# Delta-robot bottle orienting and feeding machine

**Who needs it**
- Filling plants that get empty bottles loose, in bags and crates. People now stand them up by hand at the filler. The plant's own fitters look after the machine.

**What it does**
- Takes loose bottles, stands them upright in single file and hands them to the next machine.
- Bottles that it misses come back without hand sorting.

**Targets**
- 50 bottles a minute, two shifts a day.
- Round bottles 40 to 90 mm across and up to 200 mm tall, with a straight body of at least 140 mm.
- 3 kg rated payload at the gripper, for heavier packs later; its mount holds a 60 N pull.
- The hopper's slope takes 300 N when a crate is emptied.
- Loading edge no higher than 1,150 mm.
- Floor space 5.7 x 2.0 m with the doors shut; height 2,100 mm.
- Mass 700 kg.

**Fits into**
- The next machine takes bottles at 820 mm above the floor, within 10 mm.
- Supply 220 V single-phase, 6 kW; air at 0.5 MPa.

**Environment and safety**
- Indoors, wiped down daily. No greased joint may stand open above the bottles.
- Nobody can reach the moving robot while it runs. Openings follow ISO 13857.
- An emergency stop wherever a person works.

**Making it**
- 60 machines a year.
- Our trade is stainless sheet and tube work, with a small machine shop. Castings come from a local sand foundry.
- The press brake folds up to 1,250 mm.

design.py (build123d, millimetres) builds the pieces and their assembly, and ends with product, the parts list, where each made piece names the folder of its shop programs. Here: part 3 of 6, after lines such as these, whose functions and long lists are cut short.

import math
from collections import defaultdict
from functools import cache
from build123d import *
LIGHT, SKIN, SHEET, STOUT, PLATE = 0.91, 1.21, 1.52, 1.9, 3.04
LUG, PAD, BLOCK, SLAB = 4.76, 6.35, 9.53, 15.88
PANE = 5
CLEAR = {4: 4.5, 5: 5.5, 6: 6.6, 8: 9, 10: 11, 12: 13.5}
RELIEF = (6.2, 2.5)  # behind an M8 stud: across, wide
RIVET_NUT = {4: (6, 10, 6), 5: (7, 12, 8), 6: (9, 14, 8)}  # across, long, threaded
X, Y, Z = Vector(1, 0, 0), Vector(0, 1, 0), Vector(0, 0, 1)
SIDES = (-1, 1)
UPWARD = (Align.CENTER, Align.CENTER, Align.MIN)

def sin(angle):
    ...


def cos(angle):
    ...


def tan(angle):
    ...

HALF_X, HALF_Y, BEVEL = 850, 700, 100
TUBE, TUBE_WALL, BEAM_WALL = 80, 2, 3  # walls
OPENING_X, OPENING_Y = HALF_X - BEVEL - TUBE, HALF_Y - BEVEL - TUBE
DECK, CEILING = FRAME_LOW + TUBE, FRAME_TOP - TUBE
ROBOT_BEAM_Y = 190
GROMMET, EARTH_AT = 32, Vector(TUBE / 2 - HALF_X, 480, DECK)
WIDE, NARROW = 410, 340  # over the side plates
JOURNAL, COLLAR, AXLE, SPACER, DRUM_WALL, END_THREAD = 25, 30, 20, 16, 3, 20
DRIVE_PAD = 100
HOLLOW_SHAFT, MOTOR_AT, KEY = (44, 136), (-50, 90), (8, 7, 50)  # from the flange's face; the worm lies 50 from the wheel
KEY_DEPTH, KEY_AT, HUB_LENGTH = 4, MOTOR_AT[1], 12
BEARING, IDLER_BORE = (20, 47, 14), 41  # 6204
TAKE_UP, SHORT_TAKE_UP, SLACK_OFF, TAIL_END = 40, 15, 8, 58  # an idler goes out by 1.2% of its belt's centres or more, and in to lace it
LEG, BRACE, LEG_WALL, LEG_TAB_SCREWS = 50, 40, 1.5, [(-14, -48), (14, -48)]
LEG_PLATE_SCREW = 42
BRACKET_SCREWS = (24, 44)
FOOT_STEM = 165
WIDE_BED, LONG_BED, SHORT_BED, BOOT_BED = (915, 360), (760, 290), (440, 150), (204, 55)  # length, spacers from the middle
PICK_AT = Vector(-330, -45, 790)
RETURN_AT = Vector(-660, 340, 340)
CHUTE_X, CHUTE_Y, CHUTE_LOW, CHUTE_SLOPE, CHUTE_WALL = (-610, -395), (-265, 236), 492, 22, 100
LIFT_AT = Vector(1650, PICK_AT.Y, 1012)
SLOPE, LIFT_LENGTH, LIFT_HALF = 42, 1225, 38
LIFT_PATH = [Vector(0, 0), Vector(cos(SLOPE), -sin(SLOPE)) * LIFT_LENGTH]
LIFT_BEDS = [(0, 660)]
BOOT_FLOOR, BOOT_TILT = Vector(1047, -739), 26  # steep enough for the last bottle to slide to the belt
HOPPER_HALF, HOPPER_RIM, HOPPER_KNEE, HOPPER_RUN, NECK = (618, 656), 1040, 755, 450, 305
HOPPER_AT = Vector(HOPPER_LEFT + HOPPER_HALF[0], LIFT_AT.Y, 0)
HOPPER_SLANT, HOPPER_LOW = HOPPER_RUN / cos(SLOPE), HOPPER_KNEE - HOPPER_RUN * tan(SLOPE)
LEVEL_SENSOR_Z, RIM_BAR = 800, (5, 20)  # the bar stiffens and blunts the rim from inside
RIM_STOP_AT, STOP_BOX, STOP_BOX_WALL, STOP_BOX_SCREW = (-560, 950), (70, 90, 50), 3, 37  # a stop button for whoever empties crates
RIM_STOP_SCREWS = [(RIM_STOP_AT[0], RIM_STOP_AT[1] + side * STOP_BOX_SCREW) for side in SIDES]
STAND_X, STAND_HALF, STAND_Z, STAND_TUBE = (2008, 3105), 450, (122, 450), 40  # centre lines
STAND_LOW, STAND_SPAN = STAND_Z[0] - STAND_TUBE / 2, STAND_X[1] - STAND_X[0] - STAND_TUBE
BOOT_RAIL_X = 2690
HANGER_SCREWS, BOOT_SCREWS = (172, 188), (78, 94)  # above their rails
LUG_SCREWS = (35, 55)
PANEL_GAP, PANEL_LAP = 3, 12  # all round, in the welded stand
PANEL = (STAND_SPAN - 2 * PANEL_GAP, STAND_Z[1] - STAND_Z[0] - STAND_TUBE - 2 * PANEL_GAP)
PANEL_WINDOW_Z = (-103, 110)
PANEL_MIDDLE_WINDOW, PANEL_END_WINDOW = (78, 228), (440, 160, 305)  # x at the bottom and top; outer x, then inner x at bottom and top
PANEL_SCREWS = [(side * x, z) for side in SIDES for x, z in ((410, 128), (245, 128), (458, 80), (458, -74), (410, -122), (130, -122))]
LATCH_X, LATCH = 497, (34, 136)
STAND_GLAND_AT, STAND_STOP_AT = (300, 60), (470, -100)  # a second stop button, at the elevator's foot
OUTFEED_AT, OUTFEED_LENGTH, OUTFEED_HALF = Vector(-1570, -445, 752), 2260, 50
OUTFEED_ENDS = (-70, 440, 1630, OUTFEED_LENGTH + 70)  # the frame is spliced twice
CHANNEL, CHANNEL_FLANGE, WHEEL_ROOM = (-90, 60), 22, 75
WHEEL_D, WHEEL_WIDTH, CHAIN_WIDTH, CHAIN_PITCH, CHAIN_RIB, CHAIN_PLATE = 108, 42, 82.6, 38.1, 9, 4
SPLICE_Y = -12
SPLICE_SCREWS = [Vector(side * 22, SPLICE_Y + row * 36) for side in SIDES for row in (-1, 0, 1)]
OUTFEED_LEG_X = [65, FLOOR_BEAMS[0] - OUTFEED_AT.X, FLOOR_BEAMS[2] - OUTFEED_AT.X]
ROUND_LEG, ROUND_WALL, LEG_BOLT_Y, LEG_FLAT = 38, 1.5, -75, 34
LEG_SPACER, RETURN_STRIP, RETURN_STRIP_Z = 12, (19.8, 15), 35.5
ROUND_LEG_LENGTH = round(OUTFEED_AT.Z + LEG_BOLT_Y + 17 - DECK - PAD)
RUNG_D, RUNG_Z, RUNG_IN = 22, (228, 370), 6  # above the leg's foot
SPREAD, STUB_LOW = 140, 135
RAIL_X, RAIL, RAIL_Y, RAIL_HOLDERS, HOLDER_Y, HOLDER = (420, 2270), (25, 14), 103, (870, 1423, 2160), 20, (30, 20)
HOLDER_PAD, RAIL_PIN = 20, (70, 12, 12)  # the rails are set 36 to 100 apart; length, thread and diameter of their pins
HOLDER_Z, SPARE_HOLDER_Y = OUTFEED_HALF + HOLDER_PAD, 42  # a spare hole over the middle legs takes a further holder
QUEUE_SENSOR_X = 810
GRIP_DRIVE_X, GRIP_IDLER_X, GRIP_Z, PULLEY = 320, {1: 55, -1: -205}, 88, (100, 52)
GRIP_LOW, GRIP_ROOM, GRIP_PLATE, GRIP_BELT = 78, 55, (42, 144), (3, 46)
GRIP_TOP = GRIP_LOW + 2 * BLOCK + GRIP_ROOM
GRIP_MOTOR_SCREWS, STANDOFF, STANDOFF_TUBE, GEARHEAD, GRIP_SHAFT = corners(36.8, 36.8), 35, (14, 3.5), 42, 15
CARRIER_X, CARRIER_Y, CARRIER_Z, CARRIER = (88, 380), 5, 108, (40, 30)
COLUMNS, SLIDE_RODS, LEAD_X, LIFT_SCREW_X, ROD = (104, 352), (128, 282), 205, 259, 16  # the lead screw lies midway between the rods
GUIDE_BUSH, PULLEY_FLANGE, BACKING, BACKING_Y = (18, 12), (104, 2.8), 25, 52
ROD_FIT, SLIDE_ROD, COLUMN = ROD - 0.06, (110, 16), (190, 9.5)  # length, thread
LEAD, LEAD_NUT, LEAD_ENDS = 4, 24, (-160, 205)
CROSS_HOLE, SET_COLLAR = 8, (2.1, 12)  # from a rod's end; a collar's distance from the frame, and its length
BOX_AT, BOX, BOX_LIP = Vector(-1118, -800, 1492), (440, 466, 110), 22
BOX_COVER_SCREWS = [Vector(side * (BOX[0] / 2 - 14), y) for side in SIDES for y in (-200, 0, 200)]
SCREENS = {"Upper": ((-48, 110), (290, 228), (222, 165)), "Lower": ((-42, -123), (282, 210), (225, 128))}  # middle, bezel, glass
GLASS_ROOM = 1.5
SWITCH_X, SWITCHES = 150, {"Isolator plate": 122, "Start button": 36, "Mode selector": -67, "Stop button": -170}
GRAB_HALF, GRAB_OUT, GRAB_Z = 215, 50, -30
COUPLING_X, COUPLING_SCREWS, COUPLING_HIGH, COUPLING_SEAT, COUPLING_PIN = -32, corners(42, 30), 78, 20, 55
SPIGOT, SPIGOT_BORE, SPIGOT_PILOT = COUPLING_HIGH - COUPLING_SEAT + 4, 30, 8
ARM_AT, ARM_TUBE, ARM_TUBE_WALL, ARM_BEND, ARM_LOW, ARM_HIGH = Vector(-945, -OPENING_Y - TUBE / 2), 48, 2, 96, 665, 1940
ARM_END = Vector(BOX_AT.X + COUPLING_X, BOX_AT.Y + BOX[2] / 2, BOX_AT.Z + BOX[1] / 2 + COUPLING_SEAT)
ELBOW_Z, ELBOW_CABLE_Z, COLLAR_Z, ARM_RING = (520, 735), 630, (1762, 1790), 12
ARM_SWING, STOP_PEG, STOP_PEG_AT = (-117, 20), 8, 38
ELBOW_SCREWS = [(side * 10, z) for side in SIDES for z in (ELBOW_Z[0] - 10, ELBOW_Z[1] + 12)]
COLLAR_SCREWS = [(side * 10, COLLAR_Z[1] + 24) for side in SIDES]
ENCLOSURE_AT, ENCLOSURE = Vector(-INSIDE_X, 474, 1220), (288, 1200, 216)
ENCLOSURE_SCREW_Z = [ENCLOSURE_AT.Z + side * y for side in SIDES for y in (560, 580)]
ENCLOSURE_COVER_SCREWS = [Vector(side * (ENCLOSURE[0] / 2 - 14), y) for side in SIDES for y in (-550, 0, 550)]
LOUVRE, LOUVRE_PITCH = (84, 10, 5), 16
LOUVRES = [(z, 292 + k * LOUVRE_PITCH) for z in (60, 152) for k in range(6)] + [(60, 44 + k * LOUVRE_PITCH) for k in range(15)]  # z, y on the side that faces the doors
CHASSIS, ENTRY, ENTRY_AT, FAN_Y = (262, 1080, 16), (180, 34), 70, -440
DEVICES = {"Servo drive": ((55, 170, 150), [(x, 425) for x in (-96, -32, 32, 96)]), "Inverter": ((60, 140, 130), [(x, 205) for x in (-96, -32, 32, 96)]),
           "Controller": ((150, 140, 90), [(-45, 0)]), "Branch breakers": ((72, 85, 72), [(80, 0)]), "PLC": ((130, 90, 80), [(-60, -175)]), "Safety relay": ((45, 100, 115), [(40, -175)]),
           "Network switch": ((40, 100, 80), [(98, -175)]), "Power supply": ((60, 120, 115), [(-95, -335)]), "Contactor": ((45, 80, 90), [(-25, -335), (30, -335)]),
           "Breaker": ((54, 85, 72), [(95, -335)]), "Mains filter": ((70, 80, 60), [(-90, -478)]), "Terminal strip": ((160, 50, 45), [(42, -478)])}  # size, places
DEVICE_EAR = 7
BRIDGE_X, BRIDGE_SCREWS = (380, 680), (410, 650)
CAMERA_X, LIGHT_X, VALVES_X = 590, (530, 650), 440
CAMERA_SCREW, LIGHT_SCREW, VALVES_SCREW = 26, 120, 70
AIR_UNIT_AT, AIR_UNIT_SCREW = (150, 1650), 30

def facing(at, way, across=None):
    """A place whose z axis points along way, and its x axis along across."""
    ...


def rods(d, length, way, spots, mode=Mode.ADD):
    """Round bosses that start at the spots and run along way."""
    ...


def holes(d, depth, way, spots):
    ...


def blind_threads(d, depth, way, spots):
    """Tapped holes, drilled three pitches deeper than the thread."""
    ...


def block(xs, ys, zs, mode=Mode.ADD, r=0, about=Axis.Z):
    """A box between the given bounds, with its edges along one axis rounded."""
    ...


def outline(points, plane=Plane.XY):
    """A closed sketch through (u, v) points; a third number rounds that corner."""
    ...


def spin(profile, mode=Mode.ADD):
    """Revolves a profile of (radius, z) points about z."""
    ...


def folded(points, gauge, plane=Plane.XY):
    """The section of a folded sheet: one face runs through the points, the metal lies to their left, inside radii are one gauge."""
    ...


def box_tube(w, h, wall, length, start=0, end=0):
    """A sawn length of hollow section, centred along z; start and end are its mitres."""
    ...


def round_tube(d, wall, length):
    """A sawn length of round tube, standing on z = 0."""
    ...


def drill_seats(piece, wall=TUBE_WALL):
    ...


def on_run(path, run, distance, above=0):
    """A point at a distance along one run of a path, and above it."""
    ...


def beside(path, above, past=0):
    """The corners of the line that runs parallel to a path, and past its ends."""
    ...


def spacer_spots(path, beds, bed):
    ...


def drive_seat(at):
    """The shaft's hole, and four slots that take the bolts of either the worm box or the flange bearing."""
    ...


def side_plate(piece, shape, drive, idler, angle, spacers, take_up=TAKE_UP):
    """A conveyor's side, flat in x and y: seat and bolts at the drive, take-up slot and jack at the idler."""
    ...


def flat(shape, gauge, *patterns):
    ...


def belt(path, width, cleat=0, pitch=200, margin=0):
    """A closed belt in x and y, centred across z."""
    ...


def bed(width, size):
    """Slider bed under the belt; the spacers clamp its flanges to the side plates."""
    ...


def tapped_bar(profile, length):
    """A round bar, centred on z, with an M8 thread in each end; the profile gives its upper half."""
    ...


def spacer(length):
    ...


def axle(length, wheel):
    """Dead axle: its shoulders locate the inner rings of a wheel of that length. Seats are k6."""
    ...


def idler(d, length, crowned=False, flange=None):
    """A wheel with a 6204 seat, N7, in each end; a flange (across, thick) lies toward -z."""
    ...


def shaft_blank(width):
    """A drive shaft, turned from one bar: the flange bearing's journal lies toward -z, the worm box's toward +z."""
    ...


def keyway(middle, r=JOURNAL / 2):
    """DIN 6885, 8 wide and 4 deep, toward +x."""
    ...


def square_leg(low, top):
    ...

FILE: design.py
@cache
def make_leg_plate():
    return flat(RectangleRounded(64, 2 * LEG_PLATE_SCREW + 22, 6), PAD, (CLEAR[6], [(0, side * LEG_PLATE_SCREW) for side in SIDES]))


@cache
def make_levelling_foot():
    with BuildPart() as foot:
        spin([(0, 0), (43, 0), (43, 9, 3), (12, 32), (0, 32)])
    return foot.part


@cache
def make_foot_stem():
    with BuildPart() as stem:
        spin([(0, 32), (9, 32), (9, 44), (6, 44), (6, FOOT_STEM), (0, FOOT_STEM)])
    return stem.part


def angle_bracket(width, height, screws, hole):
    """Stands on z = 0 with its upright at y = 0, and its foot toward +y."""
    with BuildPart() as bracket:
        extrude(folded([(0, height), (0, 0), (BRACKET_SCREWS[1] + 12, 0)], LUG, Plane.YZ), width / 2, both=True)
        holes(CLEAR[6], LUG, Y, [(x, 0, z) for x, z in screws])
        holes(hole, LUG, Z, [(0, y, 0) for y in BRACKET_SCREWS])
    return bracket.part


@cache
def make_tail_bracket():
    above = RETURN_AT.Z - DECK
    return angle_bracket(50, above - 36, [(x, above + z) for x, z in LEG_TAB_SCREWS], CLEAR[6])


@cache
def make_chute():
    """A channel along x that runs downhill from under the pick belt to the return conveyor."""
    half, length = (CHUTE_X[1] - CHUTE_X[0]) / 2, (CHUTE_Y[1] - CHUTE_Y[0]) / cos(CHUTE_SLOPE)
    with BuildPart() as chute:
        extrude(folded([(-half, CHUTE_WALL), (-half, 0), (half, 0), (half, CHUTE_WALL)], SHEET, Plane.YZ), -length)
    return chute.part


def chute_post_length():
    return CHUTE_LOW + (CHUTE_Y[1] - PICK_AT.Y) * tan(CHUTE_SLOPE) - DECK - PAD


@cache
def make_chute_post():
    with BuildPart() as post:
        box_tube(BRACE, BRACE, LEG_WALL, chute_post_length(), 0, -CHUTE_SLOPE)
    return post.part


# ---------------------------------------------------------------- hopper and elevator

def hanger_holes():
    rails = ((STAND_X[0], STAND_Z[1], HANGER_SCREWS), (BOOT_RAIL_X, STAND_Z[0], BOOT_SCREWS))
    return [[Vector(x - LIFT_AT.X, z + STAND_TUBE / 2 + up - LIFT_AT.Z) for up in screws] for x, z, screws in rails]


def boot_place():
    return Pos(BOOT_FLOOR) * Rot(0, 0, BOOT_TILT)


@cache
def make_elevator_side():
    """Slim along the belt, and widened at the foot into the boot that closes the hopper's bottom."""
    top, bottom = beside(LIFT_PATH, LIFT_HALF), beside(LIFT_PATH, -LIFT_HALF)
    floor, tail = HOPPER_LOW - LIFT_AT.Z, LIFT_PATH[1]
    left, right = (HOPPER_AT.X + side * (HOPPER_HALF[0] - HOPPER_RUN) - LIFT_AT.X for side in SIDES)
    heel = on_run(LIFT_PATH, 0, LIFT_LENGTH - 60 / cos(SLOPE) + LIFT_HALF * tan(SLOPE), -LIFT_HALF)
    with BuildSketch() as shape:
        add(outline([bottom[0], (heel.X, heel.Y, 10), (tail.X - 60, tail.Y - 52, 10), (tail.X + 60, tail.Y - 52, 20), (right + 5, floor - 70, 10), (right + 5, floor - 1.5, 5), (left + 1.5 / tan(SLOPE), floor - 1.5, 10), top[0]]))
        Circle(LIFT_HALF)
        with Locations(tail):
            RectangleRounded(DRIVE_PAD, DRIVE_PAD, 8)
        with Locations(hanger_holes()[0][0]):
            Circle(14)
    spacers = spacer_spots(LIFT_PATH, LIFT_BEDS, WIDE_BED) + [(boot_place() * Pos(side * BOOT_BED[1], 0)).position for side in SIDES]
    return side_plate("Elevator side", shape.sketch, tail, LIFT_PATH[0], -SLOPE, spacers, SHORT_TAKE_UP)


@cache
def make_elevator_belt():
    return belt(LIFT_PATH, WIDE, 30, 120)


@cache
def make_boot_floor():
    return bed(WIDE, BOOT_BED)


@cache
def make_hopper_side():
    """The front wall and slope, folded from one sheet."""
    x, y = HOPPER_HALF
    slope = Plane((0, -y, HOPPER_KNEE), x_dir=X, z_dir=(0, sin(SLOPE), cos(SLOPE)))
    start = SHEET * tan(45 - SLOPE / 2)
    with BuildPart() as side:
        extrude(folded([(HOPPER_RUN - y, HOPPER_LOW), (-y, HOPPER_KNEE), (-y, HOPPER_RIM)], SHEET, Plane.YZ), x, both=True)
        for end in SIDES:
            hip = [(end * (x - start * cos(SLOPE)), start), (end * (x + 5), start), (end * (x + 5), HOPPER_SLANT + 5), (end * (x - HOPPER_RUN - 5 * cos(SLOPE)), HOPPER_SLANT + 5)]
            extrude(outline(hip, slope), 5, both=True, mode=Mode.SUBTRACT)
    return side.part


@cache
def make_hopper_end():
    """Wall and slope are two sheets at this end, which is longer than the brake"""
    y = HOPPER_HALF[1]
    return flat(outline([(-y, HOPPER_KNEE), (y, HOPPER_KNEE), (y, HOPPER_RIM), (-y, HOPPER_RIM)]), SHEET, (16.3, [(0, LEVEL_SENSOR_Z)]), (CLEAR[5], RIM_STOP_SCREWS))


@cache
def make_end_slope():
    y = HOPPER_HALF[1]
    return flat(outline([(-y, 0), (y, 0), (y - HOPPER_RUN, HOPPER_SLANT), (HOPPER_RUN - y, HOPPER_SLANT)]), SHEET)


@cache
def make_corner_slope():
    return flat(outline([(0, 0), (HOPPER_RUN, 0), (0, HOPPER_SLANT)]), SHEET)


@cache
def make_front_cheek():
    """The left wall beside the elevator, folded on into the guide that runs up to its head."""
    x, y = HOPPER_HALF
    gap = y - HOPPER_RUN
    with BuildPart() as cheek:
        extrude(folded([(-x, -y), (-x, -gap), (-x - NECK, -gap)], SHEET, Plane.XY.offset(HOPPER_KNEE)), HOPPER_RIM - HOPPER_KNEE)
        start = -x - 12
        extrude(outline([(start, HOPPER_KNEE), (-x - NECK, HOPPER_KNEE), (-x - NECK, HOPPER_KNEE + (NECK - 12) * tan(SLOPE))], Plane.XZ.offset(gap)), 5, both=True, mode=Mode.SUBTRACT)
    return cheek.part


@cache
def make_rear_cheek():
    with BuildPart() as cheek:
        add(mirror(make_front_cheek(), Plane.XZ, mode=Mode.PRIVATE))
    return cheek.part


def rim_bar(length):
    with BuildPart() as bar:
        Box(*RIM_BAR, length)
    return bar.part


@cache
def make_side_rim():
    return rim_bar(2 * HOPPER_HALF[0])


@cache
def make_end_rim():
    return rim_bar(2 * (HOPPER_HALF[1] - RIM_BAR[0]))


@cache
def make_cheek_rim():
    return rim_bar(HOPPER_RUN - 2 * RIM_BAR[0])


def slope_under(x):
    """The height of the hopper's underside over a post."""
    return HOPPER_KNEE - (HOPPER_HALF[0] - abs(x - HOPPER_AT.X)) * tan(SLOPE) - SHEET / cos(SLOPE)


@cache
def make_hopper_lug():
    rise = 12 * tan(SLOPE)
    return flat(outline([(-12, -68, 3), (12, -68, 3), (12, rise), (-12, -rise)]), PLATE, (CLEAR[5], [(0, -z) for z in LUG_SCREWS]))


def stand_post_length(x):
    return round(slope_under(x) - 1.5 - STAND_LOW)


def stand_post(x):
    """Mitred to the hopper's slope; the holes for the lug's rivet nuts go through, so that it serves front and rear."""
    length = stand_post_length(x)
    with BuildPart() as post:
        box_tube(STAND_TUBE, STAND_TUBE, TUBE_WALL, length, 0, SLOPE)
        holes(RIVET_NUT[5][0], STAND_TUBE, Y, [(0, -STAND_TUBE / 2, slope_under(x) - z - STAND_LOW - length / 2) for z in LUG_SCREWS])
    return post.part


@cache
def make_tall_stand_post():
    return stand_post(STAND_X[0])


@cache
def make_short_stand_post():
    return stand_post(STAND_X[1])


@cache
def make_stand_rail():
    with BuildPart() as rail:
        box_tube(STAND_TUBE, STAND_TUBE, LEG_WALL, STAND_SPAN)
    return rail.part


@cache
def make_stand_tie():
    with BuildPart() as tie:
        box_tube(STAND_TUBE, STAND_TUBE, LEG_WALL, 2 * STAND_HALF - STAND_TUBE)
    return tie.part


@cache
def make_bearer():
    """A cross tube that carries the elevator."""
    with BuildPart() as tie:
        box_tube(STAND_TUBE, STAND_TUBE, TUBE_WALL, 2 * STAND_HALF - STAND_TUBE)
        drill_seats("Bearer")
    return tie.part


@cache
def make_stand_plug():
    return flat(RectangleRounded(STAND_TUBE, STAND_TUBE, 4), BLOCK, (12, [(0, 0)]))


@cache
def make_hanger():
    return angle_bracket(STAND_TUBE, HANGER_SCREWS[1] + 12, [(0, z) for z in HANGER_SCREWS], CLEAR[5])


@cache
def make_boot_bracket():
    return angle_bracket(STAND_TUBE, BOOT_SCREWS[1] + 12, [(0, z) for z in BOOT_SCREWS], CLEAR[5])


@cache
def make_stand_end_panel():
    return flat(RectangleRounded(2 * STAND_HALF - 20, PANEL[1] + 30, 3), SKIN, (16.3, [STAND_GLAND_AT]))


@cache
def make_stand_back_panel():
    return flat(RectangleRounded(PANEL[0] + 30, PANEL[1] + 30, 3), SKIN, (22.3, [STAND_STOP_AT]))


@cache
def make_stand_door():
    """The front panel: its face is z = 0, its flanges turn in between the rails, and its ends lap the posts."""
    (w, h), (low, high) = PANEL, PANEL_WINDOW_Z
    outer, inner_low, inner_high = PANEL_END_WINDOW
    with BuildPart() as door:
        extrude(folded([(h / 2, -18), (h / 2, 0), (-h / 2, 0), (-h / 2, -18)], SKIN, Plane.YZ), w / 2, both=True)
        block((-w / 2 - PANEL_LAP, w / 2 + PANEL_LAP), (6 - h / 2, h / 2 - 6), (-SKIN, 0))
        with BuildSketch() as windows:
            add(outline([(-PANEL_MIDDLE_WINDOW[0], low, 18), (PANEL_MIDDLE_WINDOW[0], low, 18), (PANEL_MIDDLE_WINDOW[1], high, 18), (-PANEL_MIDDLE_WINDOW[1], high, 18)]))
            for side in SIDES:
                add(outline([(side * inner_low, low, 18), (side * outer, low, 24), (side * outer, high, 24), (side * inner_high, high, 18)]))
                with Locations((side * LATCH_X, 10)):
                    Rectangle(LATCH[0] - 6, LATCH[1] - 10)
        extrude(windows.sketch, -SKIN, mode=Mode.SUBTRACT)
        holes(CLEAR[4], SKIN, -Z, [(x, z, 0) for x, z in PANEL_SCREWS])
    return door.part


@cache
def make_stand_pane():
    return flat(RectangleRounded(2 * PANEL_END_WINDOW[0] + 60, PANEL[1] - 10, 5), PANE, (CLEAR[4], PANEL_SCREWS))


@cache
def make_latch():
    """Flush lever latch; it opens only with a key, because the panel guards the elevator's foot."""
    w, h = LATCH
    with BuildPart() as latch:
        block((-w / 2, w / 2), (-h / 2, h / 2), (0, 3), r=3)
        block((3 - w / 2, w / 2 - 3), (5 - h / 2, h / 2 - 5), (-24, 0))
        block((6 - w / 2, w / 2 - 6), (10 - h / 2, 45 - h / 2), (-4, 3), Mode.SUBTRACT, r=3)
    return latch.part


@cache
def make_latch_bolt():
    """Clips over the back of a latch, and catches behind the stand's post."""
    w, reach, back = LATCH[0] / 2 - 3, STAND_SPAN / 2 - LATCH_X - PANEL_GAP, -SKIN - STAND_TUBE
    with BuildPart() as bolt:
        extrude(outline([(-w - 2, -SKIN), (-w - 2, -26), (reach - 2, -26), (reach - 2, back - 2), (reach + 15, back - 2), (reach + 15, back), (reach, back), (reach, -24), (w + 2, -24), (w + 2, -SKIN), (w, -SKIN), (w, -24), (-w, -24), (-w, -SKIN)], Plane.XZ), 12, both=True)
    return bolt.part


@cache
def make_sensor():
    """Diffuse light sensor in an M16 barrel."""
    with BuildPart() as sensor:
        spin([(0, -10), (8, -10), (8, 0), (11, 0), (11, 5), (8, 5), (8, 40), (5, 44), (0, 44)])
    return sensor.part


# ---------------------------------------------------------------- outfeed conveyor

def outfeed_ties():
    return [Vector(x, LEG_BOLT_Y) for x in OUTFEED_LEG_X] + [Vector(x, HOLDER_Y) for x in RAIL_HOLDERS] + [Vector(x, CARRIER_Y) for x in SLIDE_RODS]


def outfeed_channel(section):
    """One length of the front frame: the web lies at z = 0, the flanges turn toward -z and stop short of the wheels."""
    (low, high), start, end = CHANNEL, OUTFEED_ENDS[section] + 0.25, OUTFEED_ENDS[section + 1] - 0.25
    drill = lambda d, spots: [holes(d, PLATE, -Z, inside) for inside in [[spot for spot in spots if start < spot.X < end]] if inside]
    with BuildPart() as channel:
        extrude(folded([(high, -CHANNEL_FLANGE), (high, 0), (low, 0), (low, -CHANNEL_FLANGE)], PLATE, Plane.YZ.offset(start)), end - start)
        for x in (0, OUTFEED_LENGTH):
            for ys in ((high - 2 * PLATE - 1, high), (low, low + 2 * PLATE + 1)) * (start < x < end):
                block((x - WHEEL_ROOM, x + WHEEL_ROOM), ys, (-CHANNEL_FLANGE, 0), Mode.SUBTRACT)
        if start < 0:
            extrude(drive_seat(Vector()), -PLATE, mode=Mode.SUBTRACT)
        drill(CLEAR[6], [spot + X * x for x in OUTFEED_ENDS[1:3] for spot in SPLICE_SCREWS])
        drill(CLEAR[8], outfeed_ties())
        drill(CLEAR[8], [Vector(OUTFEED_LEG_X[1], SPARE_HOLDER_Y)])
        drill(ROD + 4, [Vector(LEAD_X, CARRIER_Y)])
        if start < OUTFEED_LENGTH < end:
            with BuildSketch(), Locations((OUTFEED_LENGTH, 0)):
                SlotCenterToCenter(2 * SLACK_OFF, CLEAR[8])
            extrude(amount=-PLATE, mode=Mode.SUBTRACT)
    return channel.part


def mirrored(piece):
    with BuildPart() as other:
        add(mirror(piece, Plane.XY, mode=Mode.PRIVATE))
    return other.part


@cache
def make_front_drive_channel():
    return outfeed_channel(0)


@cache
def make_front_middle_channel():
    return outfeed_channel(1)


@cache
def make_front_idler_channel():
    return outfeed_channel(2)


@cache
def make_rear_drive_channel():
    return mirrored(make_front_drive_channel())


@cache
def make_rear_middle_channel():
    return mirrored(make_front_middle_channel())


@cache
def make_rear_idler_channel():
    return mirrored(make_front_idler_channel())


@cache
def make_splice_plate():
    return flat(Pos(0, SPLICE_Y) * RectangleRounded(70, 96, 4), PAD, (6, SPLICE_SCREWS))


@cache
def make_outfeed_spacer():
    return spacer(2 * (OUTFEED_HALF - PLATE))


@cache
def make_leg_spacer():
    """Thin, so that the chain's return run passes over it; its shoulders keep the return strips apart."""
    r, half, shoulder = LEG_SPACER / 2, OUTFEED_HALF - PLATE, RETURN_STRIP_Z - RETURN_STRIP[1] / 2
    return tapped_bar([(r + 1, shoulder), (r, shoulder), (r, half - 0.5), (r - 0.5, half)], 2 * half)


@cache
def make_return_strip():
    """Lies on the frame's lower flange, and carries the edges of the chain's return run."""
    (high, wide), low = RETURN_STRIP, CHANNEL[0] + PLATE
    with BuildPart() as strip:
        block((WHEEL_ROOM + 10, OUTFEED_LENGTH - WHEEL_ROOM), (low, low + high), (-wide / 2, wide / 2))
        holes(LEG_SPACER - 0.1, wide, Z, [(x, LEG_BOLT_Y, -wide / 2) for x in OUTFEED_LEG_X[1:]])
    return strip.part


@cache
def make_outfeed_axle():
    return axle(2 * (OUTFEED_HALF - PLATE), WHEEL_WIDTH)


@cache
def make_chain_wheel():
    return idler(WHEEL_D, WHEEL_WIDTH)


@cache
def make_outfeed_shaft():
    with BuildPart() as shaft:
        add(shaft_blank(2 * OUTFEED_HALF))
        keyway(OUTFEED_HALF + KEY_AT)
        keyway(0, COLLAR / 2)
    return shaft.part


@cache
def make_sprocket():
    """For an 820 slat chain; keyed, and locked by its set screw."""
    with BuildPart() as sprocket:
        with BuildSketch():
            Circle(WHEEL_D / 2)
            with PolarLocations(WHEEL_D / 2, 19, 9):
                Circle(4.5, mode=Mode.SUBTRACT)
            Circle(COLLAR / 2 + 0.01, mode=Mode.SUBTRACT)
            Rectangle(COLLAR / 2 + 3.3, KEY[0] + 0.02, align=(Align.MIN, Align.CENTER), mode=Mode.SUBTRACT)
        extrude(amount=WHEEL_WIDTH / 2, both=True)
        holes(6, 20, -X, [(1 - COLLAR / 2, 0, 0)])
        holes(6.5, WHEEL_D / 2, -X, [(-COLLAR / 2 - 19, 0, 0)])
    return sprocket.part


@cache
def make_slat_chain():
    """Slats on top, hinge rib beneath; it runs slack, and is shortened by taking a link out."""
    rib = WHEEL_D / 2 + CHAIN_RIB
    oval = lambda r: Pos(OUTFEED_LENGTH / 2, 0) * SlotCenterToCenter(OUTFEED_LENGTH, 2 * r)
    hinges, slats = oval(rib + 1) - oval(WHEEL_D / 2), oval(rib + CHAIN_PLATE) - oval(rib)
    with BuildPart() as chain:
        extrude(slats, CHAIN_WIDTH / 2, both=True)
        with BuildSketch() as gaps:
            with Locations((OUTFEED_LENGTH / 2, rib + CHAIN_PLATE)), GridLocations(CHAIN_PITCH, 0, int(OUTFEED_LENGTH / CHAIN_PITCH), 1):
                Rectangle(1.8, CHAIN_PLATE)
        extrude(gaps.sketch, CHAIN_WIDTH / 2, both=True, mode=Mode.SUBTRACT)
        extrude(hinges, WHEEL_WIDTH / 2, both=True)
    return chain.part


@cache
def make_wear_strip():
    """Clips over the edge of the frame's top flange, and runs along z."""
    with BuildPart() as strip:
        extrude(outline([(-2, -PLATE - 2), (12, -PLATE - 2), (12, -PLATE), (0, -PLATE), (0, 0), (15, 0), (15, 2.9), (-2, 2.9)]), OUTFEED_LENGTH / 2 - WHEEL_ROOM, both=True)
    return strip.part


@cache
def make_round_leg():
    """Stands on z = 0; its top is pressed flat toward +x, where it bolts to the frame."""
    r, neck, wide = ROUND_LEG / 2, ROUND_LEG_LENGTH - LEG_FLAT, math.pi * (ROUND_LEG - ROUND_WALL) / 2 + ROUND_WALL
    start = neck - 1.2 * ROUND_LEG
    with BuildPart() as leg:
        round_tube(ROUND_LEG, ROUND_WALL, start)
        for inset, mode in ((0, Mode.ADD), (ROUND_WALL - 0.1, Mode.SUBTRACT)):
            shut = [Vector(r - ROUND_WALL + a * (ROUND_WALL - inset), b * (wide / 2 - inset), neck) for a, b in ((1, 1), (-1, 1), (-1, -1), (1, -1))]
            quarters = [Edge.make_circle(r - inset, Plane.XY.offset(start), angle, angle + 90) for angle in (45, 135, 225, 315)]
            add(Solid.make_loft([Wire(quarters), Wire.make_polygon(shut)], ruled=True), mode=mode)
        block((r - 2 * ROUND_WALL, r), (-wide / 2, wide / 2), (neck, ROUND_LEG_LENGTH))
        holes(CLEAR[8], 10, -X, [(r, 0, OUTFEED_AT.Z + LEG_BOLT_Y - DECK - PAD)])
        holes(RUNG_D, r, X, [(0, 0, z) for z in RUNG_Z])
    return leg.part


@cache
def make_rung():
    with BuildPart() as rung:
        round_tube(RUNG_D, ROUND_WALL, 2 * (OUTFEED_HALF + RUNG_IN))
    return rung.part


@cache
def make_spreader():
    return flat(RectangleRounded(LEG, 2 * SPREAD + LEG, 3), PAD)


@cache
def make_stand_stub():
    return square_leg(STUB_LOW, DECK)


@cache
def make_guide_rail():
    """Runs along z; the threads pass through, so that it serves both sides."""
    middle = sum(RAIL_X) / 2
    with BuildPart() as rail:
        Box(RAIL[1], RAIL[0], RAIL_X[1] - RAIL_X[0])
        holes(8, RAIL[1], X, [(-RAIL[1] / 2, 0, x - middle) for x in RAIL_HOLDERS])
        holes(16, RAIL[1], X, [(-RAIL[1] / 2, 0, QUEUE_SENSOR_X - middle)])  # M16 x 1.5
    return rail.part


@cache
def make_rail_holder():
    """The slot sets the rail's height; the rail's pin slides in the bore, and a knob clamps it from the side."""
    with BuildPart() as holder:
        with BuildSketch():
            add(outline([(-HOLDER[0] / 2, HOLDER_Y - 25, 6), (HOLDER[0] / 2, HOLDER_Y - 25, 6), (HOLDER[0] / 2, RAIL_Y + 14, 6), (-HOLDER[0] / 2, RAIL_Y + 14, 6)]))
            with Locations((0, HOLDER_Y)):
                SlotCenterToCenter(20, CLEAR[8], rotation=90, mode=Mode.SUBTRACT)
        extrude(amount=HOLDER[1])
        holes(RAIL_PIN[2], HOLDER[1], Z, [(0, RAIL_Y, 0)])
        holes(8, HOLDER[0] / 2, -X, [(0, RAIL_Y, HOLDER[1] / 2)])
    return holder.part


@cache
def make_holder_pad():
    with BuildPart() as pad:
        Box(HOLDER[0], 50, HOLDER_PAD, align=UPWARD)
        holes(CLEAR[8], HOLDER_PAD, Z, [(0, 0, 0)])
    return pad.part


@cache
def make_rail_pin():
    length, thread_length, d = RAIL_PIN
    return stud(length, thread_length, d - 0.06)


def star_knob(d, stud, across):
    with BuildPart() as knob:
        rods(d, stud, -Z, [(0, 0, 0)])
        rods(d + 10, 16, Z, [(0, 0, 0)])
        with BuildSketch(Plane.XY.offset(16)) as star:
            Circle(across / 2)
            with PolarLocations(across / 2 + 2, 6):
                Circle(across / 7, mode=Mode.SUBTRACT)
            fillet(star.vertices(), 2)
        extrude(amount=13)
    return knob.part


@cache
def make_star_knob():
    return star_knob(8, 55, 44)


@cache
def make_pin_knob():
    return star_knob(8, 16, 32)


# ---------------------------------------------------------------- side belts

def grip_screws(side):
    """Where the cover's screws go along a side belt."""
    first, last = GRIP_IDLER_X[side] - 35, GRIP_DRIVE_X + 35
    count = 4 if side > 0 else 5
    return [first + k * (last - first) / (count - 1) for k in range(count)]


def backing_ends(side):
    return GRIP_IDLER_X[side] + PULLEY[0] / 2 + SLACK_OFF + 4, GRIP_DRIVE_X - PULLEY[0] / 2 - 4


def backing_screws(side):
    first, last = backing_ends(side)
    return [Vector(x, -side * BACKING_Y) for x in (first + 20, last - 30)]


def backing(side):
    """The post between the two plates."""
    face = GRIP_Z - PULLEY[0] / 2 + 0.1
    with BuildPart() as bar:
        block(backing_ends(side), (-side * face, -side * (face + BACKING)), (0, GRIP_ROOM))
        holes(CLEAR[6], GRIP_ROOM, Z, backing_screws(side))
    return bar.part


@cache
def make_front_backing():
    return backing(1)


@cache
def make_rear_backing():
    return backing(-1)


def grip_plate(side, top):
    """x along the outfeed, y out from its middle (side 1 is the front, toward -y), z up."""
    near, far = (-side * y for y in GRIP_PLATE)
    first, last, y = GRIP_IDLER_X[side] - 55, GRIP_DRIVE_X + 55, -side * GRIP_Z
    with BuildPart() as plate:
        with BuildSketch():
            add(outline([(first, near, 25), (last, near, 25), (last, far), (first, far)]))
            with Locations((GRIP_IDLER_X[side], y)):
                SlotCenterToCenter(2 * SLACK_OFF, CLEAR[8], mode=Mode.SUBTRACT)
        extrude(amount=BLOCK)
        if top:
            holes(36, BLOCK, Z, [(GRIP_DRIVE_X, y, 0)])
            holes(6, BLOCK, Z, [spot + Vector(GRIP_DRIVE_X, y) for spot in GRIP_MOTOR_SCREWS])
            holes(CLEAR[6], BLOCK, Z, backing_screws(side))
        else:
            holes(6, BLOCK, Z, backing_screws(side))
            holes(CLEAR[8], BLOCK, Z, [(GRIP_DRIVE_X, y, 0)])
            holes(8, BLOCK, Z, [(x, -side * CARRIER_Z, 0) for x in COLUMNS])
        blind_threads(5, 10, Y * side, [(x, far, BLOCK / 2) for x in grip_screws(side)])
    return plate.part


@cache
def make_front_lower_plate():
    return grip_plate(1, False)


@cache
def make_front_upper_plate():
    return grip_plate(1, True)


@cache
def make_rear_lower_plate():
    return grip_plate(-1, False)


@cache
def make_rear_upper_plate():
    return grip_plate(-1, True)


def cover_screws(side):
    return [Vector(x, y) for x in grip_screws(side) for y in (GRIP_LOW + BLOCK / 2, GRIP_TOP - BLOCK / 2)]


def grip_cover(side):
    first, last = GRIP_IDLER_X[side] - 55, GRIP_DRIVE_X + 55
    return flat(outline([(first, GRIP_LOW - 3, 2), (last, GRIP_LOW - 3, 2), (last, GRIP_TOP + 3, 2), (first, GRIP_TOP + 3, 2)]), PLATE, (CLEAR[5], cover_screws(side)))


@cache
def make_front_cover():
    return grip_cover(1)


@cache
def make_rear_cover():
    return grip_cover(-1)


def grip_belt(side):
    span = GRIP_DRIVE_X - GRIP_IDLER_X[side]
    with BuildPart() as strap:
        with BuildSketch():
            SlotCenterToCenter(span, PULLEY[0] + 2 * GRIP_BELT[0])
            SlotCenterToCenter(span, PULLEY[0], mode=Mode.SUBTRACT)
        extrude(amount=GRIP_BELT[1] / 2, both=True)
    return strap.part


@cache
def make_front_side_belt():
    return grip_belt(1)


@cache
def make_rear_side_belt():
    return grip_belt(-1)


@cache
def make_grip_axle():
    return axle(GRIP_ROOM, PULLEY[1])


@cache
def make_idler_pulley():
    """Its flange carries the belt's lower edge."""
    return idler(*PULLEY, flange=PULLEY_FLANGE)


def drive_pulley_blank():
    """Flanged like the idler; the gearhead's shaft holds its top, and a 6204 its foot."""
    r, half, top = PULLEY[0] / 2, PULLEY[1] / 2, GRIP_ROOM / 2 + BLOCK + STANDOFF - 5
    seat, floor, flange, rim = BEARING[1] / 2 - 0.005, BEARING[2] - half, PULLEY_FLANGE[0] / 2, PULLEY_FLANGE[1] - half
    with BuildPart() as blank:
        spin([(GRIP_SHAFT / 2, floor + 2), (IDLER_BORE / 2, floor + 2), (IDLER_BORE / 2, floor), (seat, floor), (seat, 0.5 - half), (seat + 0.5, -half), (flange - 0.5, -half), (flange, 0.5 - half),
              (flange, rim), (r, rim), (r, half - 1), (r - 1, half), (16, half, 1), (16, top - 1), (15, top), (GRIP_SHAFT / 2, top)])
    return blank.part


@cache
def make_pulley_stub():
    """Stands on the lower plate, in the drive pulley's bearing."""
    gap, seat = (GRIP_ROOM - PULLEY[1]) / 2, AXLE / 2 + 0.005
    with BuildPart() as stub:
        spin([(4, 0), (AXLE / 2 + 2.5, 0), (AXLE / 2 + 2.5, gap), (seat, gap), (seat, gap + BEARING[2] - 0.8), (seat - 0.8, gap + BEARING[2]), (4, gap + BEARING[2])])
    return stub.part


@cache
def make_drive_pulley():
    with BuildPart() as pulley:
        add(drive_pulley_blank())
        holes(6, 16, X, [(0, 0, GRIP_ROOM / 2 + BLOCK + STANDOFF / 2)])
    return pulley.part


@cache
def make_slot_cover():
    """Lies over the take-up slot of the rear belt's idler."""
    return flat(RectangleRounded(90, 40, 8), BLOCK, (CLEAR[8], [(0, 0)]))


@cache
def make_standoff():
    with BuildPart() as sleeve:
        round_tube(*STANDOFF_TUBE, STANDOFF)
    return sleeve.part


@cache
def make_grip_motor():
    """90 gear motor; its shaft leaves toward -z."""
    with BuildPart() as motor:
        block((-45, 45), (-45, 45), (0, GEARHEAD), r=5)
        spin([(0, GEARHEAD), (44, GEARHEAD), (44, GEARHEAD + 100), (45, GEARHEAD + 100), (45, GEARHEAD + 140, 4), (0, GEARHEAD + 140)])
        block((30, 72), (-26, 26), (GEARHEAD + 25, GEARHEAD + 85), r=4, about=Axis.X)
        holes(CLEAR[6], GEARHEAD, Z, GRIP_MOTOR_SCREWS)
        holes(GRIP_SHAFT + 0.08, 30, Z, [(0, 0, 0)])
    return motor.part


@cache
def make_grip_motor_shaft():
    with BuildPart() as shaft:
        rods(GRIP_SHAFT - 0.02, 67.9, Z, [(0, 0, -38)])
        block((6.5, 8), (-8, 8), (-38, -8), Mode.SUBTRACT)
    return shaft.part


@cache
def make_carrier():
    """Slides across the outfeed along z, and holds a side belt's two columns."""
    high, thick = CARRIER
    with BuildPart() as carrier:
        block(CARRIER_X, (-high / 2, high / 2), (-thick / 2, thick / 2))
        holes(GUIDE_BUSH[0], thick, Z, [(x, 0, -thick / 2) for x in SLIDE_RODS])
        holes(LEAD_NUT, thick, Z, [(LEAD_X, 0, -thick / 2)])
        holes(GUIDE_BUSH[0], high, Y, [(x, -high / 2, 0) for x in COLUMNS])
        holes(10, high, Y, [(LIFT_SCREW_X, -high / 2, 0)])
        holes(6, thick / 2, Z, [(x, 0, 0) for x in COLUMNS])
        holes(6, high / 2, Y, [(LEAD_X, 0, 0)])
    return carrier.part


@cache
def make_guide_bush():
    """Runs dry on a rod or column; one sits in each end of a carrier's bore."""
    with BuildPart() as bush:
        round_tube(GUIDE_BUSH[0], (GUIDE_BUSH[0] - ROD) / 2, GUIDE_BUSH[1])
    return bush.part


def stud_blank(length, thread_length, d):
    r, (neck, wide) = d / 2, RELIEF
    with BuildPart() as stud:
        spin([(0, -thread_length), (3, -thread_length), (4, 1 - thread_length), (4, -wide), (neck / 2, -wide), (neck / 2, 0), (r, 0), (r, length - 1), (r - 1, length), (0, length)])
    return stud.part

def stud(length, thread_length, d=ROD_FIT):
    """Screws in by a bar through its cross hole."""
    with BuildPart() as rod:
        add(stud_blank(length, thread_length, d))
        holes(5, ROD, X, [(-ROD / 2, 0, length - CROSS_HOLE)])
    return rod.part


@cache
def make_slide_rod():
    return stud(*SLIDE_ROD)


@cache
def make_column():
    return stud(*COLUMN)


@cache
def make_height_knob():
    return star_knob(10, 185, 32)


@cache
def make_lead_screw():
    with BuildPart() as screw:
        rods(ROD, LEAD_ENDS[1] - LEAD_ENDS[0], Z, [(0, 0, LEAD_ENDS[0])])
    return screw.part


@cache
def make_lead_nut():
    with BuildPart() as nut:
        round_tube(LEAD_NUT, (LEAD_NUT - ROD) / 2, CARRIER[1])
    return nut.part


@cache
def make_lead_bush():
    with BuildPart() as bush:
        spin([(ROD / 2 + 0.03, -6), (ROD / 2 + 2, -6), (ROD / 2 + 2, 0), (ROD / 2 + 5, 0), (ROD / 2 + 5, 2), (ROD / 2 + 0.03, 2)])
    return bush.part


@cache
def make_set_collar():
    with BuildPart() as collar:
        round_tube(32, 7.99, SET_COLLAR[1])
        holes(6, 16, Y, [(0, 0, SET_COLLAR[1] / 2)])
    return collar.part


@cache
def make_handwheel():
    with BuildPart() as wheel:
        rods(32, 30, Z, [(0, 0, 0)])
        spin([(33, 18, 3), (46, 18, 5), (46, 34, 5), (33, 34, 3)])
        with BuildSketch(Plane.XY.offset(22)), PolarLocations(24, 3, 30):
            Rectangle(24, 9)
        extrude(amount=7)
        holes(ROD + 0.02, 30, Z, [(0, 0, 0)])
        holes(6, 16, Y, [(0, 0, 8)])
    return wheel.part


# ---------------------------------------------------------------- operator box and its arm

def lipped_channel(width, height, depth, way):
    """The back and sides of a box from one sheet: the back lies at z = 0, the sides run toward way and end in lips."""
    half, lip = width / 2, width / 2 - BOX_LIP
    points = [(-lip, way * depth), (-half, way * depth), (-half, 0), (half, 0), (half, way * depth), (lip, way * depth)]
    extrude(folded(points[::way], STOUT, Plane.XZ), height / 2, both=True)


def box_end(width, depth):
    """Fits inside a lipped channel."""
    return RectangleRounded(width - 2 * STOUT, depth - 2 * STOUT, STOUT + 0.1)


@cache
def make_box_body():
    w, h, depth = BOX
    with BuildPart() as box:
        lipped_channel(w, h, depth, -1)
        for (x, y), (wide, high), _ in SCREENS.values():
            block((x - wide / 2 + 8, x + wide / 2 - 8), (y - high / 2 + 8, y + high / 2 - 8), (-STOUT, 0), Mode.SUBTRACT, r=2)
        holes(22.3, STOUT, -Z, [(SWITCH_X, y, 0) for y in SWITCHES.values()])
        holes(RIVET_NUT[4][0], STOUT, Z, [spot - Z * depth for spot in BOX_COVER_SCREWS])
        holes(CLEAR[6], w, X, [(-w / 2, end * GRAB_HALF, GRAB_Z) for end in SIDES])
    return box.part


@cache
def make_box_top():
    at = Vector(COUPLING_X, 0)
    return flat(box_end(BOX[0], BOX[2]), PLATE, (40, [at]), (CLEAR[6], [at + spot for spot in COUPLING_SCREWS]))


@cache
def make_box_bottom():
    return flat(box_end(BOX[0], BOX[2]), STOUT)


@cache
def make_box_cover():
    return flat(RectangleRounded(BOX[0] - 8, BOX[1], 4), SKIN, (CLEAR[4], BOX_COVER_SCREWS))


def screen_case(which):
    _, (wide, high), (glass_w, glass_h) = SCREENS[which]
    with BuildPart() as case:
        block((-wide / 2, wide / 2), (-high / 2, high / 2), (0, 6), r=8)
        chamfer(case.faces().sort_by(Axis.Z)[-1].edges(), 3)
        block((8 - wide / 2, wide / 2 - 8), (8 - high / 2, high / 2 - 8), (-42, 0), r=3)
        block((-glass_w / 2 - GLASS_ROOM, glass_w / 2 + GLASS_ROOM), (-glass_h / 2 - GLASS_ROOM, glass_h / 2 + GLASS_ROOM), (2, 6), Mode.SUBTRACT)
    return case.part


def screen_glass(which):
    with BuildPart() as glass, Locations((0, 0, 2)):
        Box(*SCREENS[which][2], 2, align=UPWARD)
    return glass.part


@cache
def make_upper_screen():
    return screen_case("Upper")


@cache
def make_upper_glass():
    return screen_glass("Upper")


@cache
def make_lower_screen():
    return screen_case("Lower")


@cache
def make_lower_glass():
    return screen_glass("Lower")


def panel_switch(head):
    """A 22 panel switch: its threaded neck, and the head's profile."""
    spin([(0, -40), (9, -40), (9, -14), (11, -14), (11, 0), *head])


@cache
def make_isolator_plate():
    with BuildPart() as switch:
        panel_switch([(0, 0)])
        block((-32, 32), (-32, 32), (0, 12), r=8)
    return switch.part


@cache
def make_isolator_knob():
    with BuildPart() as knob:
        spin([(0, 12), (28, 12), (27, 26, 4), (0, 26)])
        block((-6, 6), (-26, 26), (20, 40), r=5)
    return knob.part


@cache
def make_start_button():
    with BuildPart() as switch:
        panel_switch([(15, 0), (15, 9, 1), (12, 9), (12, 13, 2), (0, 13)])
    return switch.part


@cache
def make_mode_selector():
    with BuildPart() as switch:
        panel_switch([(14, 0), (13, 9, 2), (0, 9)])
        block((-3, 3), (-11, 11), (8, 22), r=2)
    return switch.part


@cache
def make_stop_button():
    with BuildPart() as switch:
        panel_switch([(15, 0), (15, 10), (10, 10), (10, 20), (22, 20), (22, 30, 4), (12, 35, 20), (0, 35)])
    return switch.part


@cache
def make_stop_box():
    """Holds a stop button; open toward the wall that it is screwed to."""
    wide, high, deep = STOP_BOX
    with BuildPart() as case:
        block((-wide / 2, wide / 2), (-high / 2, high / 2), (0, deep), r=5)
        block((4 - wide / 2, wide / 2 - 4), (17 - high / 2, high / 2 - 17), (0, deep - STOP_BOX_WALL), Mode.SUBTRACT)
        holes(22.3, deep, Z, [(0, 0, 0)])
        holes(5, 12, Z, [(0, end * STOP_BOX_SCREW, 0) for end in SIDES])
    return case.part


@cache
def make_switch_nut():
    with BuildPart() as nut:
        round_tube(30, 4, 8)
    return nut.part


@cache
def make_grab_handle():
    """Stands out along z from the box's side."""
    with BuildPart() as handle:
        rods(16, 2 * GRAB_HALF + 20, Y, [(0, -GRAB_HALF - 10, GRAB_OUT)])
        for end in SIDES:
            block((-9, 9), (end * (GRAB_HALF - 7), end * (GRAB_HALF + 7)), (0, GRAB_OUT + 9), r=3)
        holes(6, 12, Z, [(0, end * GRAB_HALF, 0) for end in SIDES])
    return handle.part


@cache
def make_box_coupling():
    with BuildPart() as coupling:
        extrude(outline([(-56, 0), (56, 0), (56, 36, 10), (36, COUPLING_HIGH, 8), (-36, COUPLING_HIGH, 8), (-56, 36, 10)], Plane.XZ), 40, both=True)
        fillet(coupling.edges().filter_by(lambda e: abs(e.center().Y) > 39 and e.center().Z > 1), 5)
        holes(ARM_TUBE + 0.1, COUPLING_HIGH, Z, [(0, 0, COUPLING_SEAT)])
        holes(38, COUPLING_HIGH, Z, [(0, 0, 0)])
        holes(6, 14, Z, COUPLING_SCREWS)
        holes(CLEAR[8], 80, Y, [(0, -40, COUPLING_PIN)])
    return coupling.part


def arm_span():
    return math.hypot(ARM_END.X - ARM_AT.X, ARM_END.Y - ARM_AT.Y)


@cache
def make_operator_arm():
    """Rises from the origin, and bends over toward +x."""
    high, span = ARM_HIGH - ARM_LOW, arm_span()
    with BuildPart() as arm:
        with BuildLine(Plane.XZ) as path:
            FilletPolyline((0, 0), (0, high), (span, high), (span, ARM_END.Z + SPIGOT - ARM_LOW), radius=ARM_BEND)
        with BuildSketch():
            Circle(ARM_TUBE / 2)
            Circle(ARM_TUBE / 2 - ARM_TUBE_WALL, mode=Mode.SUBTRACT)
        sweep(path=path.line)
    return arm.part


def spigot_blank():
    r, bore, pilot = ARM_TUBE / 2, SPIGOT_BORE / 2, ARM_TUBE / 2 - ARM_TUBE_WALL - 0.2
    with BuildPart() as blank:
        spin([(bore, 0), (r - 1, 0), (r, 1), (r, SPIGOT), (pilot, SPIGOT), (pilot, SPIGOT + SPIGOT_PILOT), (bore, SPIGOT + SPIGOT_PILOT)])
    return blank.part


@cache
def make_arm_spigot():
    """The arm's thick-walled end, welded on all round."""
    with BuildPart() as spigot:
        add(spigot_blank())
        holes(8, ARM_TUBE, Y, [(0, -ARM_TUBE / 2, COUPLING_PIN - COUPLING_SEAT)])
    return spigot.part


@cache
def make_swivel_elbow():
    """The origin lies on the arm's axis at floor level; the post is toward +x."""
    wall, (low, high) = -HALF_X - ARM_AT.X, ELBOW_Z
    with BuildPart() as elbow:
        extrude(outline([(wall, low), (wall, high), (-34, high, 4), (-34, low + 80, 8)], Plane.XZ), 29, both=True)
        block((wall - 6, wall), (-18, 18), (low - 20, high + 22), r=4, about=Axis.X)
        block((wall - 5, wall), (18, 30), (low, high), Mode.SUBTRACT)
        holes(ARM_TUBE + 0.1, high, Z, [(0, 0, ARM_LOW)])
        holes(38, high, Z, [(0, 0, ELBOW_CABLE_Z - 22)])
        holes(GROMMET + 6, wall, X, [(0, 0, ELBOW_CABLE_Z)])
        holes(32, 46, (Z - X).normalized(), [(36, 0, ELBOW_CABLE_Z - 2)])  # eases the bend for the isolator's cable
        holes(CLEAR[5], 6, -X, [(wall, y, z) for y, z in ELBOW_SCREWS])
    return elbow.part


@cache
def make_arm_collar():
    wall, (low, high) = -HALF_X - ARM_AT.X, COLLAR_Z
    with BuildPart() as collar:
        rods(72, high - low, Z, [(0, 0, low)])
        block((0, wall), (-18, 18), COLLAR_Z)
        block((wall - 10, wall), (-18, 18), (low, high + 40), r=4, about=Axis.X)
        holes(ARM_TUBE + 0.1, high - low, Z, [(0, 0, low)])
        holes(CLEAR[5], 10, -X, [(wall, y, z) for y, z in COLLAR_SCREWS])
        holes(8, ARM_TUBE, -X, [(0, 0, sum(COLLAR_Z) / 2)])
        rods(STOP_PEG, ARM_RING, -Z, [(STOP_PEG_AT, 0, low)])
    return collar.part


@cache
def make_arm_ring():
    """Under the upper bearing, where it keeps the arm from lifting; the ends of its raised sector meet the bearing's peg."""
    graze = math.degrees(math.asin(STOP_PEG / 2 / STOP_PEG_AT))
    first, last = -ARM_SWING[1] - graze, -ARM_SWING[0] + graze
    with BuildPart() as ring:
        with BuildSketch():
            Circle(STOP_PEG_AT + 3)
            add(outline([(0, 0), *((90 * cos(angle), 90 * sin(angle)) for angle in (first, (first + last) / 2, last))]), mode=Mode.SUBTRACT)
            Circle(ARM_TUBE / 2 + 8.05)
            Circle(ARM_TUBE / 2 + 0.05, mode=Mode.SUBTRACT)
        extrude(amount=ARM_RING)
        holes(6, ARM_TUBE, -X, [(0, 0, ARM_RING / 2)])
    return ring.part


# ---------------------------------------------------------------- enclosure and what is in it

def enclosure_blank():
    w, h, depth = ENCLOSURE
    with BuildPart() as box:
        lipped_channel(w, h, depth, 1)
        holes(RIVET_NUT[4][0], STOUT, -Z, [spot + Z * depth for spot in ENCLOSURE_COVER_SCREWS])
        holes(CLEAR[5], STOUT, Z, [(OPENING_Y + TUBE / 2 - ENCLOSURE_AT.Y, z - ENCLOSURE_AT.Z, 0) for z in ENCLOSURE_SCREW_Z])
    return box.part


def louvre_hood():
    """Open toward -y, standing on z = 0."""
    length, width, high = LOUVRE
    with BuildPart() as hood:
        extrude(outline([(-length / 2, 0), (length / 2, 0), (length / 2 - high, high), (high - length / 2, high)], Plane.XZ), width / 2, both=True)
        split(bisect_by=Plane((0, width / 2, 0), z_dir=(0, -high, -width)))
    return hood.part


@cache
def make_enclosure():
    hood = louvre_hood()
    with BuildPart() as box:
        add(enclosure_blank())
        for depth, mode in ((0, Mode.ADD), (STOUT, Mode.SUBTRACT)):
            with Locations(*[facing((depth - ENCLOSURE[0] / 2, y, z), -X, Z) for z, y in LOUVRES]):
                add(hood, mode=mode)
    return box.part


@cache
def make_enclosure_end():
    with BuildPart() as end:
        with BuildSketch():
            add(box_end(ENCLOSURE[0], ENCLOSURE[2]))
            with Locations((0, ENTRY_AT)):
                RectangleRounded(*ENTRY, 4, mode=Mode.SUBTRACT)
        extrude(amount=STOUT)
    return end.part


@cache
def make_cable_entry():
    """Rubber entry plate, slotted for the cables."""
    with BuildPart() as entry:
        block((-ENTRY[0] / 2 - 6, ENTRY[0] / 2 + 6), (-ENTRY[1] / 2 - 6, ENTRY[1] / 2 + 6), (0, 4), r=6)
        block((-ENTRY[0] / 2, ENTRY[0] / 2), (-ENTRY[1] / 2, ENTRY[1] / 2), (-6, 0), r=4)
        block((8 - ENTRY[0] / 2, ENTRY[0] / 2 - 8), (-9, 9), (-6, 4), Mode.SUBTRACT, r=8)
    return entry.part


@cache
def make_enclosure_cover():
    with BuildPart() as cover:
        with BuildSketch():
            RectangleRounded(ENCLOSURE[0] - 8, ENCLOSURE[1], 4)
            with Locations((0, FAN_Y)):
                Rectangle(124, 124, mode=Mode.SUBTRACT)
        extrude(amount=SKIN)
        holes(CLEAR[4], SKIN, Z, ENCLOSURE_COVER_SCREWS)
    return cover.part


@cache
def make_filter_fan():
    with BuildPart() as fan:
        block((-74, 74), (-74, 74), (0, 10), r=6)
        block((-62, 62), (-62, 62), (-45, 0))
        holes(114, 51, Z, [(0, 0, -45)])
        for k in range(-4, 5):
            block((-58, 58), (k * 13 - 4, k * 13 + 4), (5, 10), Mode.SUBTRACT)
    return fan.part


def device_screws(size, x=0, y=0, z=0):
    return [Vector(x, y + end * (size[1] / 2 + DEVICE_EAR), z) for end in SIDES]


def chassis_screws(z):
    return [spot for size, spots in DEVICES.values() for x, y in spots for spot in device_screws(size, x, y, z)]


@cache
def make_chassis():
    w, h, depth = CHASSIS
    with BuildPart() as chassis:
        extrude(folded([(w / 2, STOUT), (w / 2, depth), (-w / 2, depth), (-w / 2, STOUT)], STOUT, Plane.XZ), h / 2, both=True)
        holes(RIVET_NUT[4][0], STOUT, -Z, chassis_screws(depth))
    return chassis.part


@cache
def make_device(name):
    """A unit for the chassis: its case, two ears, and the two rows of sockets on its front."""
    w, h, depth = size = DEVICES[name][0]
    with BuildPart() as device:
        block((-w / 2, w / 2), (-h / 2, h / 2), (0, depth - 10), r=2)
        block((-10, 10), (-h / 2 - 2 * DEVICE_EAR, h / 2 + 2 * DEVICE_EAR), (0, 2), r=3)
        for end in SIDES:
            block((6 - w / 2, w / 2 - 6), (end * (h / 2 - 4), end * (h / 2 - 20)), (depth - 10, depth))
        holes(CLEAR[4], 2, Z, device_screws(size))
    return device.part


# ---------------------------------------------------------------- camera and air

def bridge_units():
    return [(CAMERA_X, CAMERA_SCREW), (VALVES_X, VALVES_SCREW), *((x, LIGHT_SCREW) for x in LIGHT_X)]


@cache
def make_camera_bridge():
    shape = outline([(x, y * (ROBOT_BEAM_Y + 25), 8) for x, y in ((BRIDGE_X[0], -1), (BRIDGE_X[1], -1), (BRIDGE_X[1], 1), (BRIDGE_X[0], 1))])
    return flat(shape, PAD, (CLEAR[5], [(x, side * ROBOT_BEAM_Y) for x in BRIDGE_SCREWS for side in SIDES]), (38, [(CAMERA_X, 0)]),
                (4, [(x, side * y) for x, y in bridge_units() for side in SIDES]))


@cache
def make_camera():
    with BuildPart() as camera:
        block((-15, 15), (-CAMERA_SCREW - 7, CAMERA_SCREW + 7), (0, 3), r=3)
        block((-15, 15), (-15, 15), (3, 45), r=2)
        spin([(0, 0), (15, 0), (15, -12), (17, -12), (17, -36), (14, -36), (13, -33), (0, -33)])
        holes(CLEAR[4], 3, Z, [(0, side * CAMERA_SCREW, 0) for side in SIDES])
    return camera.part


@cache
def make_bar_light():
    with BuildPart() as light:
        block((-15, 15), (-LIGHT_SCREW - 8, LIGHT_SCREW + 8), (0, 3), r=3)
        block((-15, 15), (8 - LIGHT_SCREW, LIGHT_SCREW - 8), (3, 20), r=2)
        holes(CLEAR[4], 3, Z, [(0, side * LIGHT_SCREW, 0) for side in SIDES])
    return light.part


@cache
def make_valve_island():
    """The tilt valve, and two ejectors with their vacuum switches."""
    with BuildPart() as island:
        block((-40, 40), (-VALVES_SCREW - 8, VALVES_SCREW + 8), (0, 3), r=3)
        block((-40, 40), (10 - VALVES_SCREW, VALVES_SCREW - 10), (3, 24))
        for y in (-38, 0, 38):
            block((-36, 36), (y - 13, y + 13), (24, 56), r=2)
        holes(CLEAR[4], 3, Z, [(0, side * VALVES_SCREW, 0) for side in SIDES])
    return island.part


@cache
def make_air_unit():
    """Lockable valve, filter-regulator with gauge, and dump valve."""
    with BuildPart() as unit:
        block((-50, 0), (-60, 60), (-22, 22), r=4, about=Axis.Y)
        rods(38, 85, -Z, [(-27, 0, -20)])
        rods(34, 45, Z, [(-27, 0, 20)])
        rods(40, 16, -X, [(-49, 0, 0)])
        holes(5, 12, -X, [(0, side * AIR_UNIT_SCREW, 0) for side in SIDES])
    return unit.part


# ---------------------------------------------------------------- where every copy stands, and the order in which it goes on

places = defaultdict(list)
bodies = defaultdict(list, frame=[])
plugs = {}
joins, joints, loops, couples, drives, springs, stops, cables, order = ([] for _ in range(9))


def join(kind, copy, *others):
    joins.extend([copy, other, kind] for other in others)
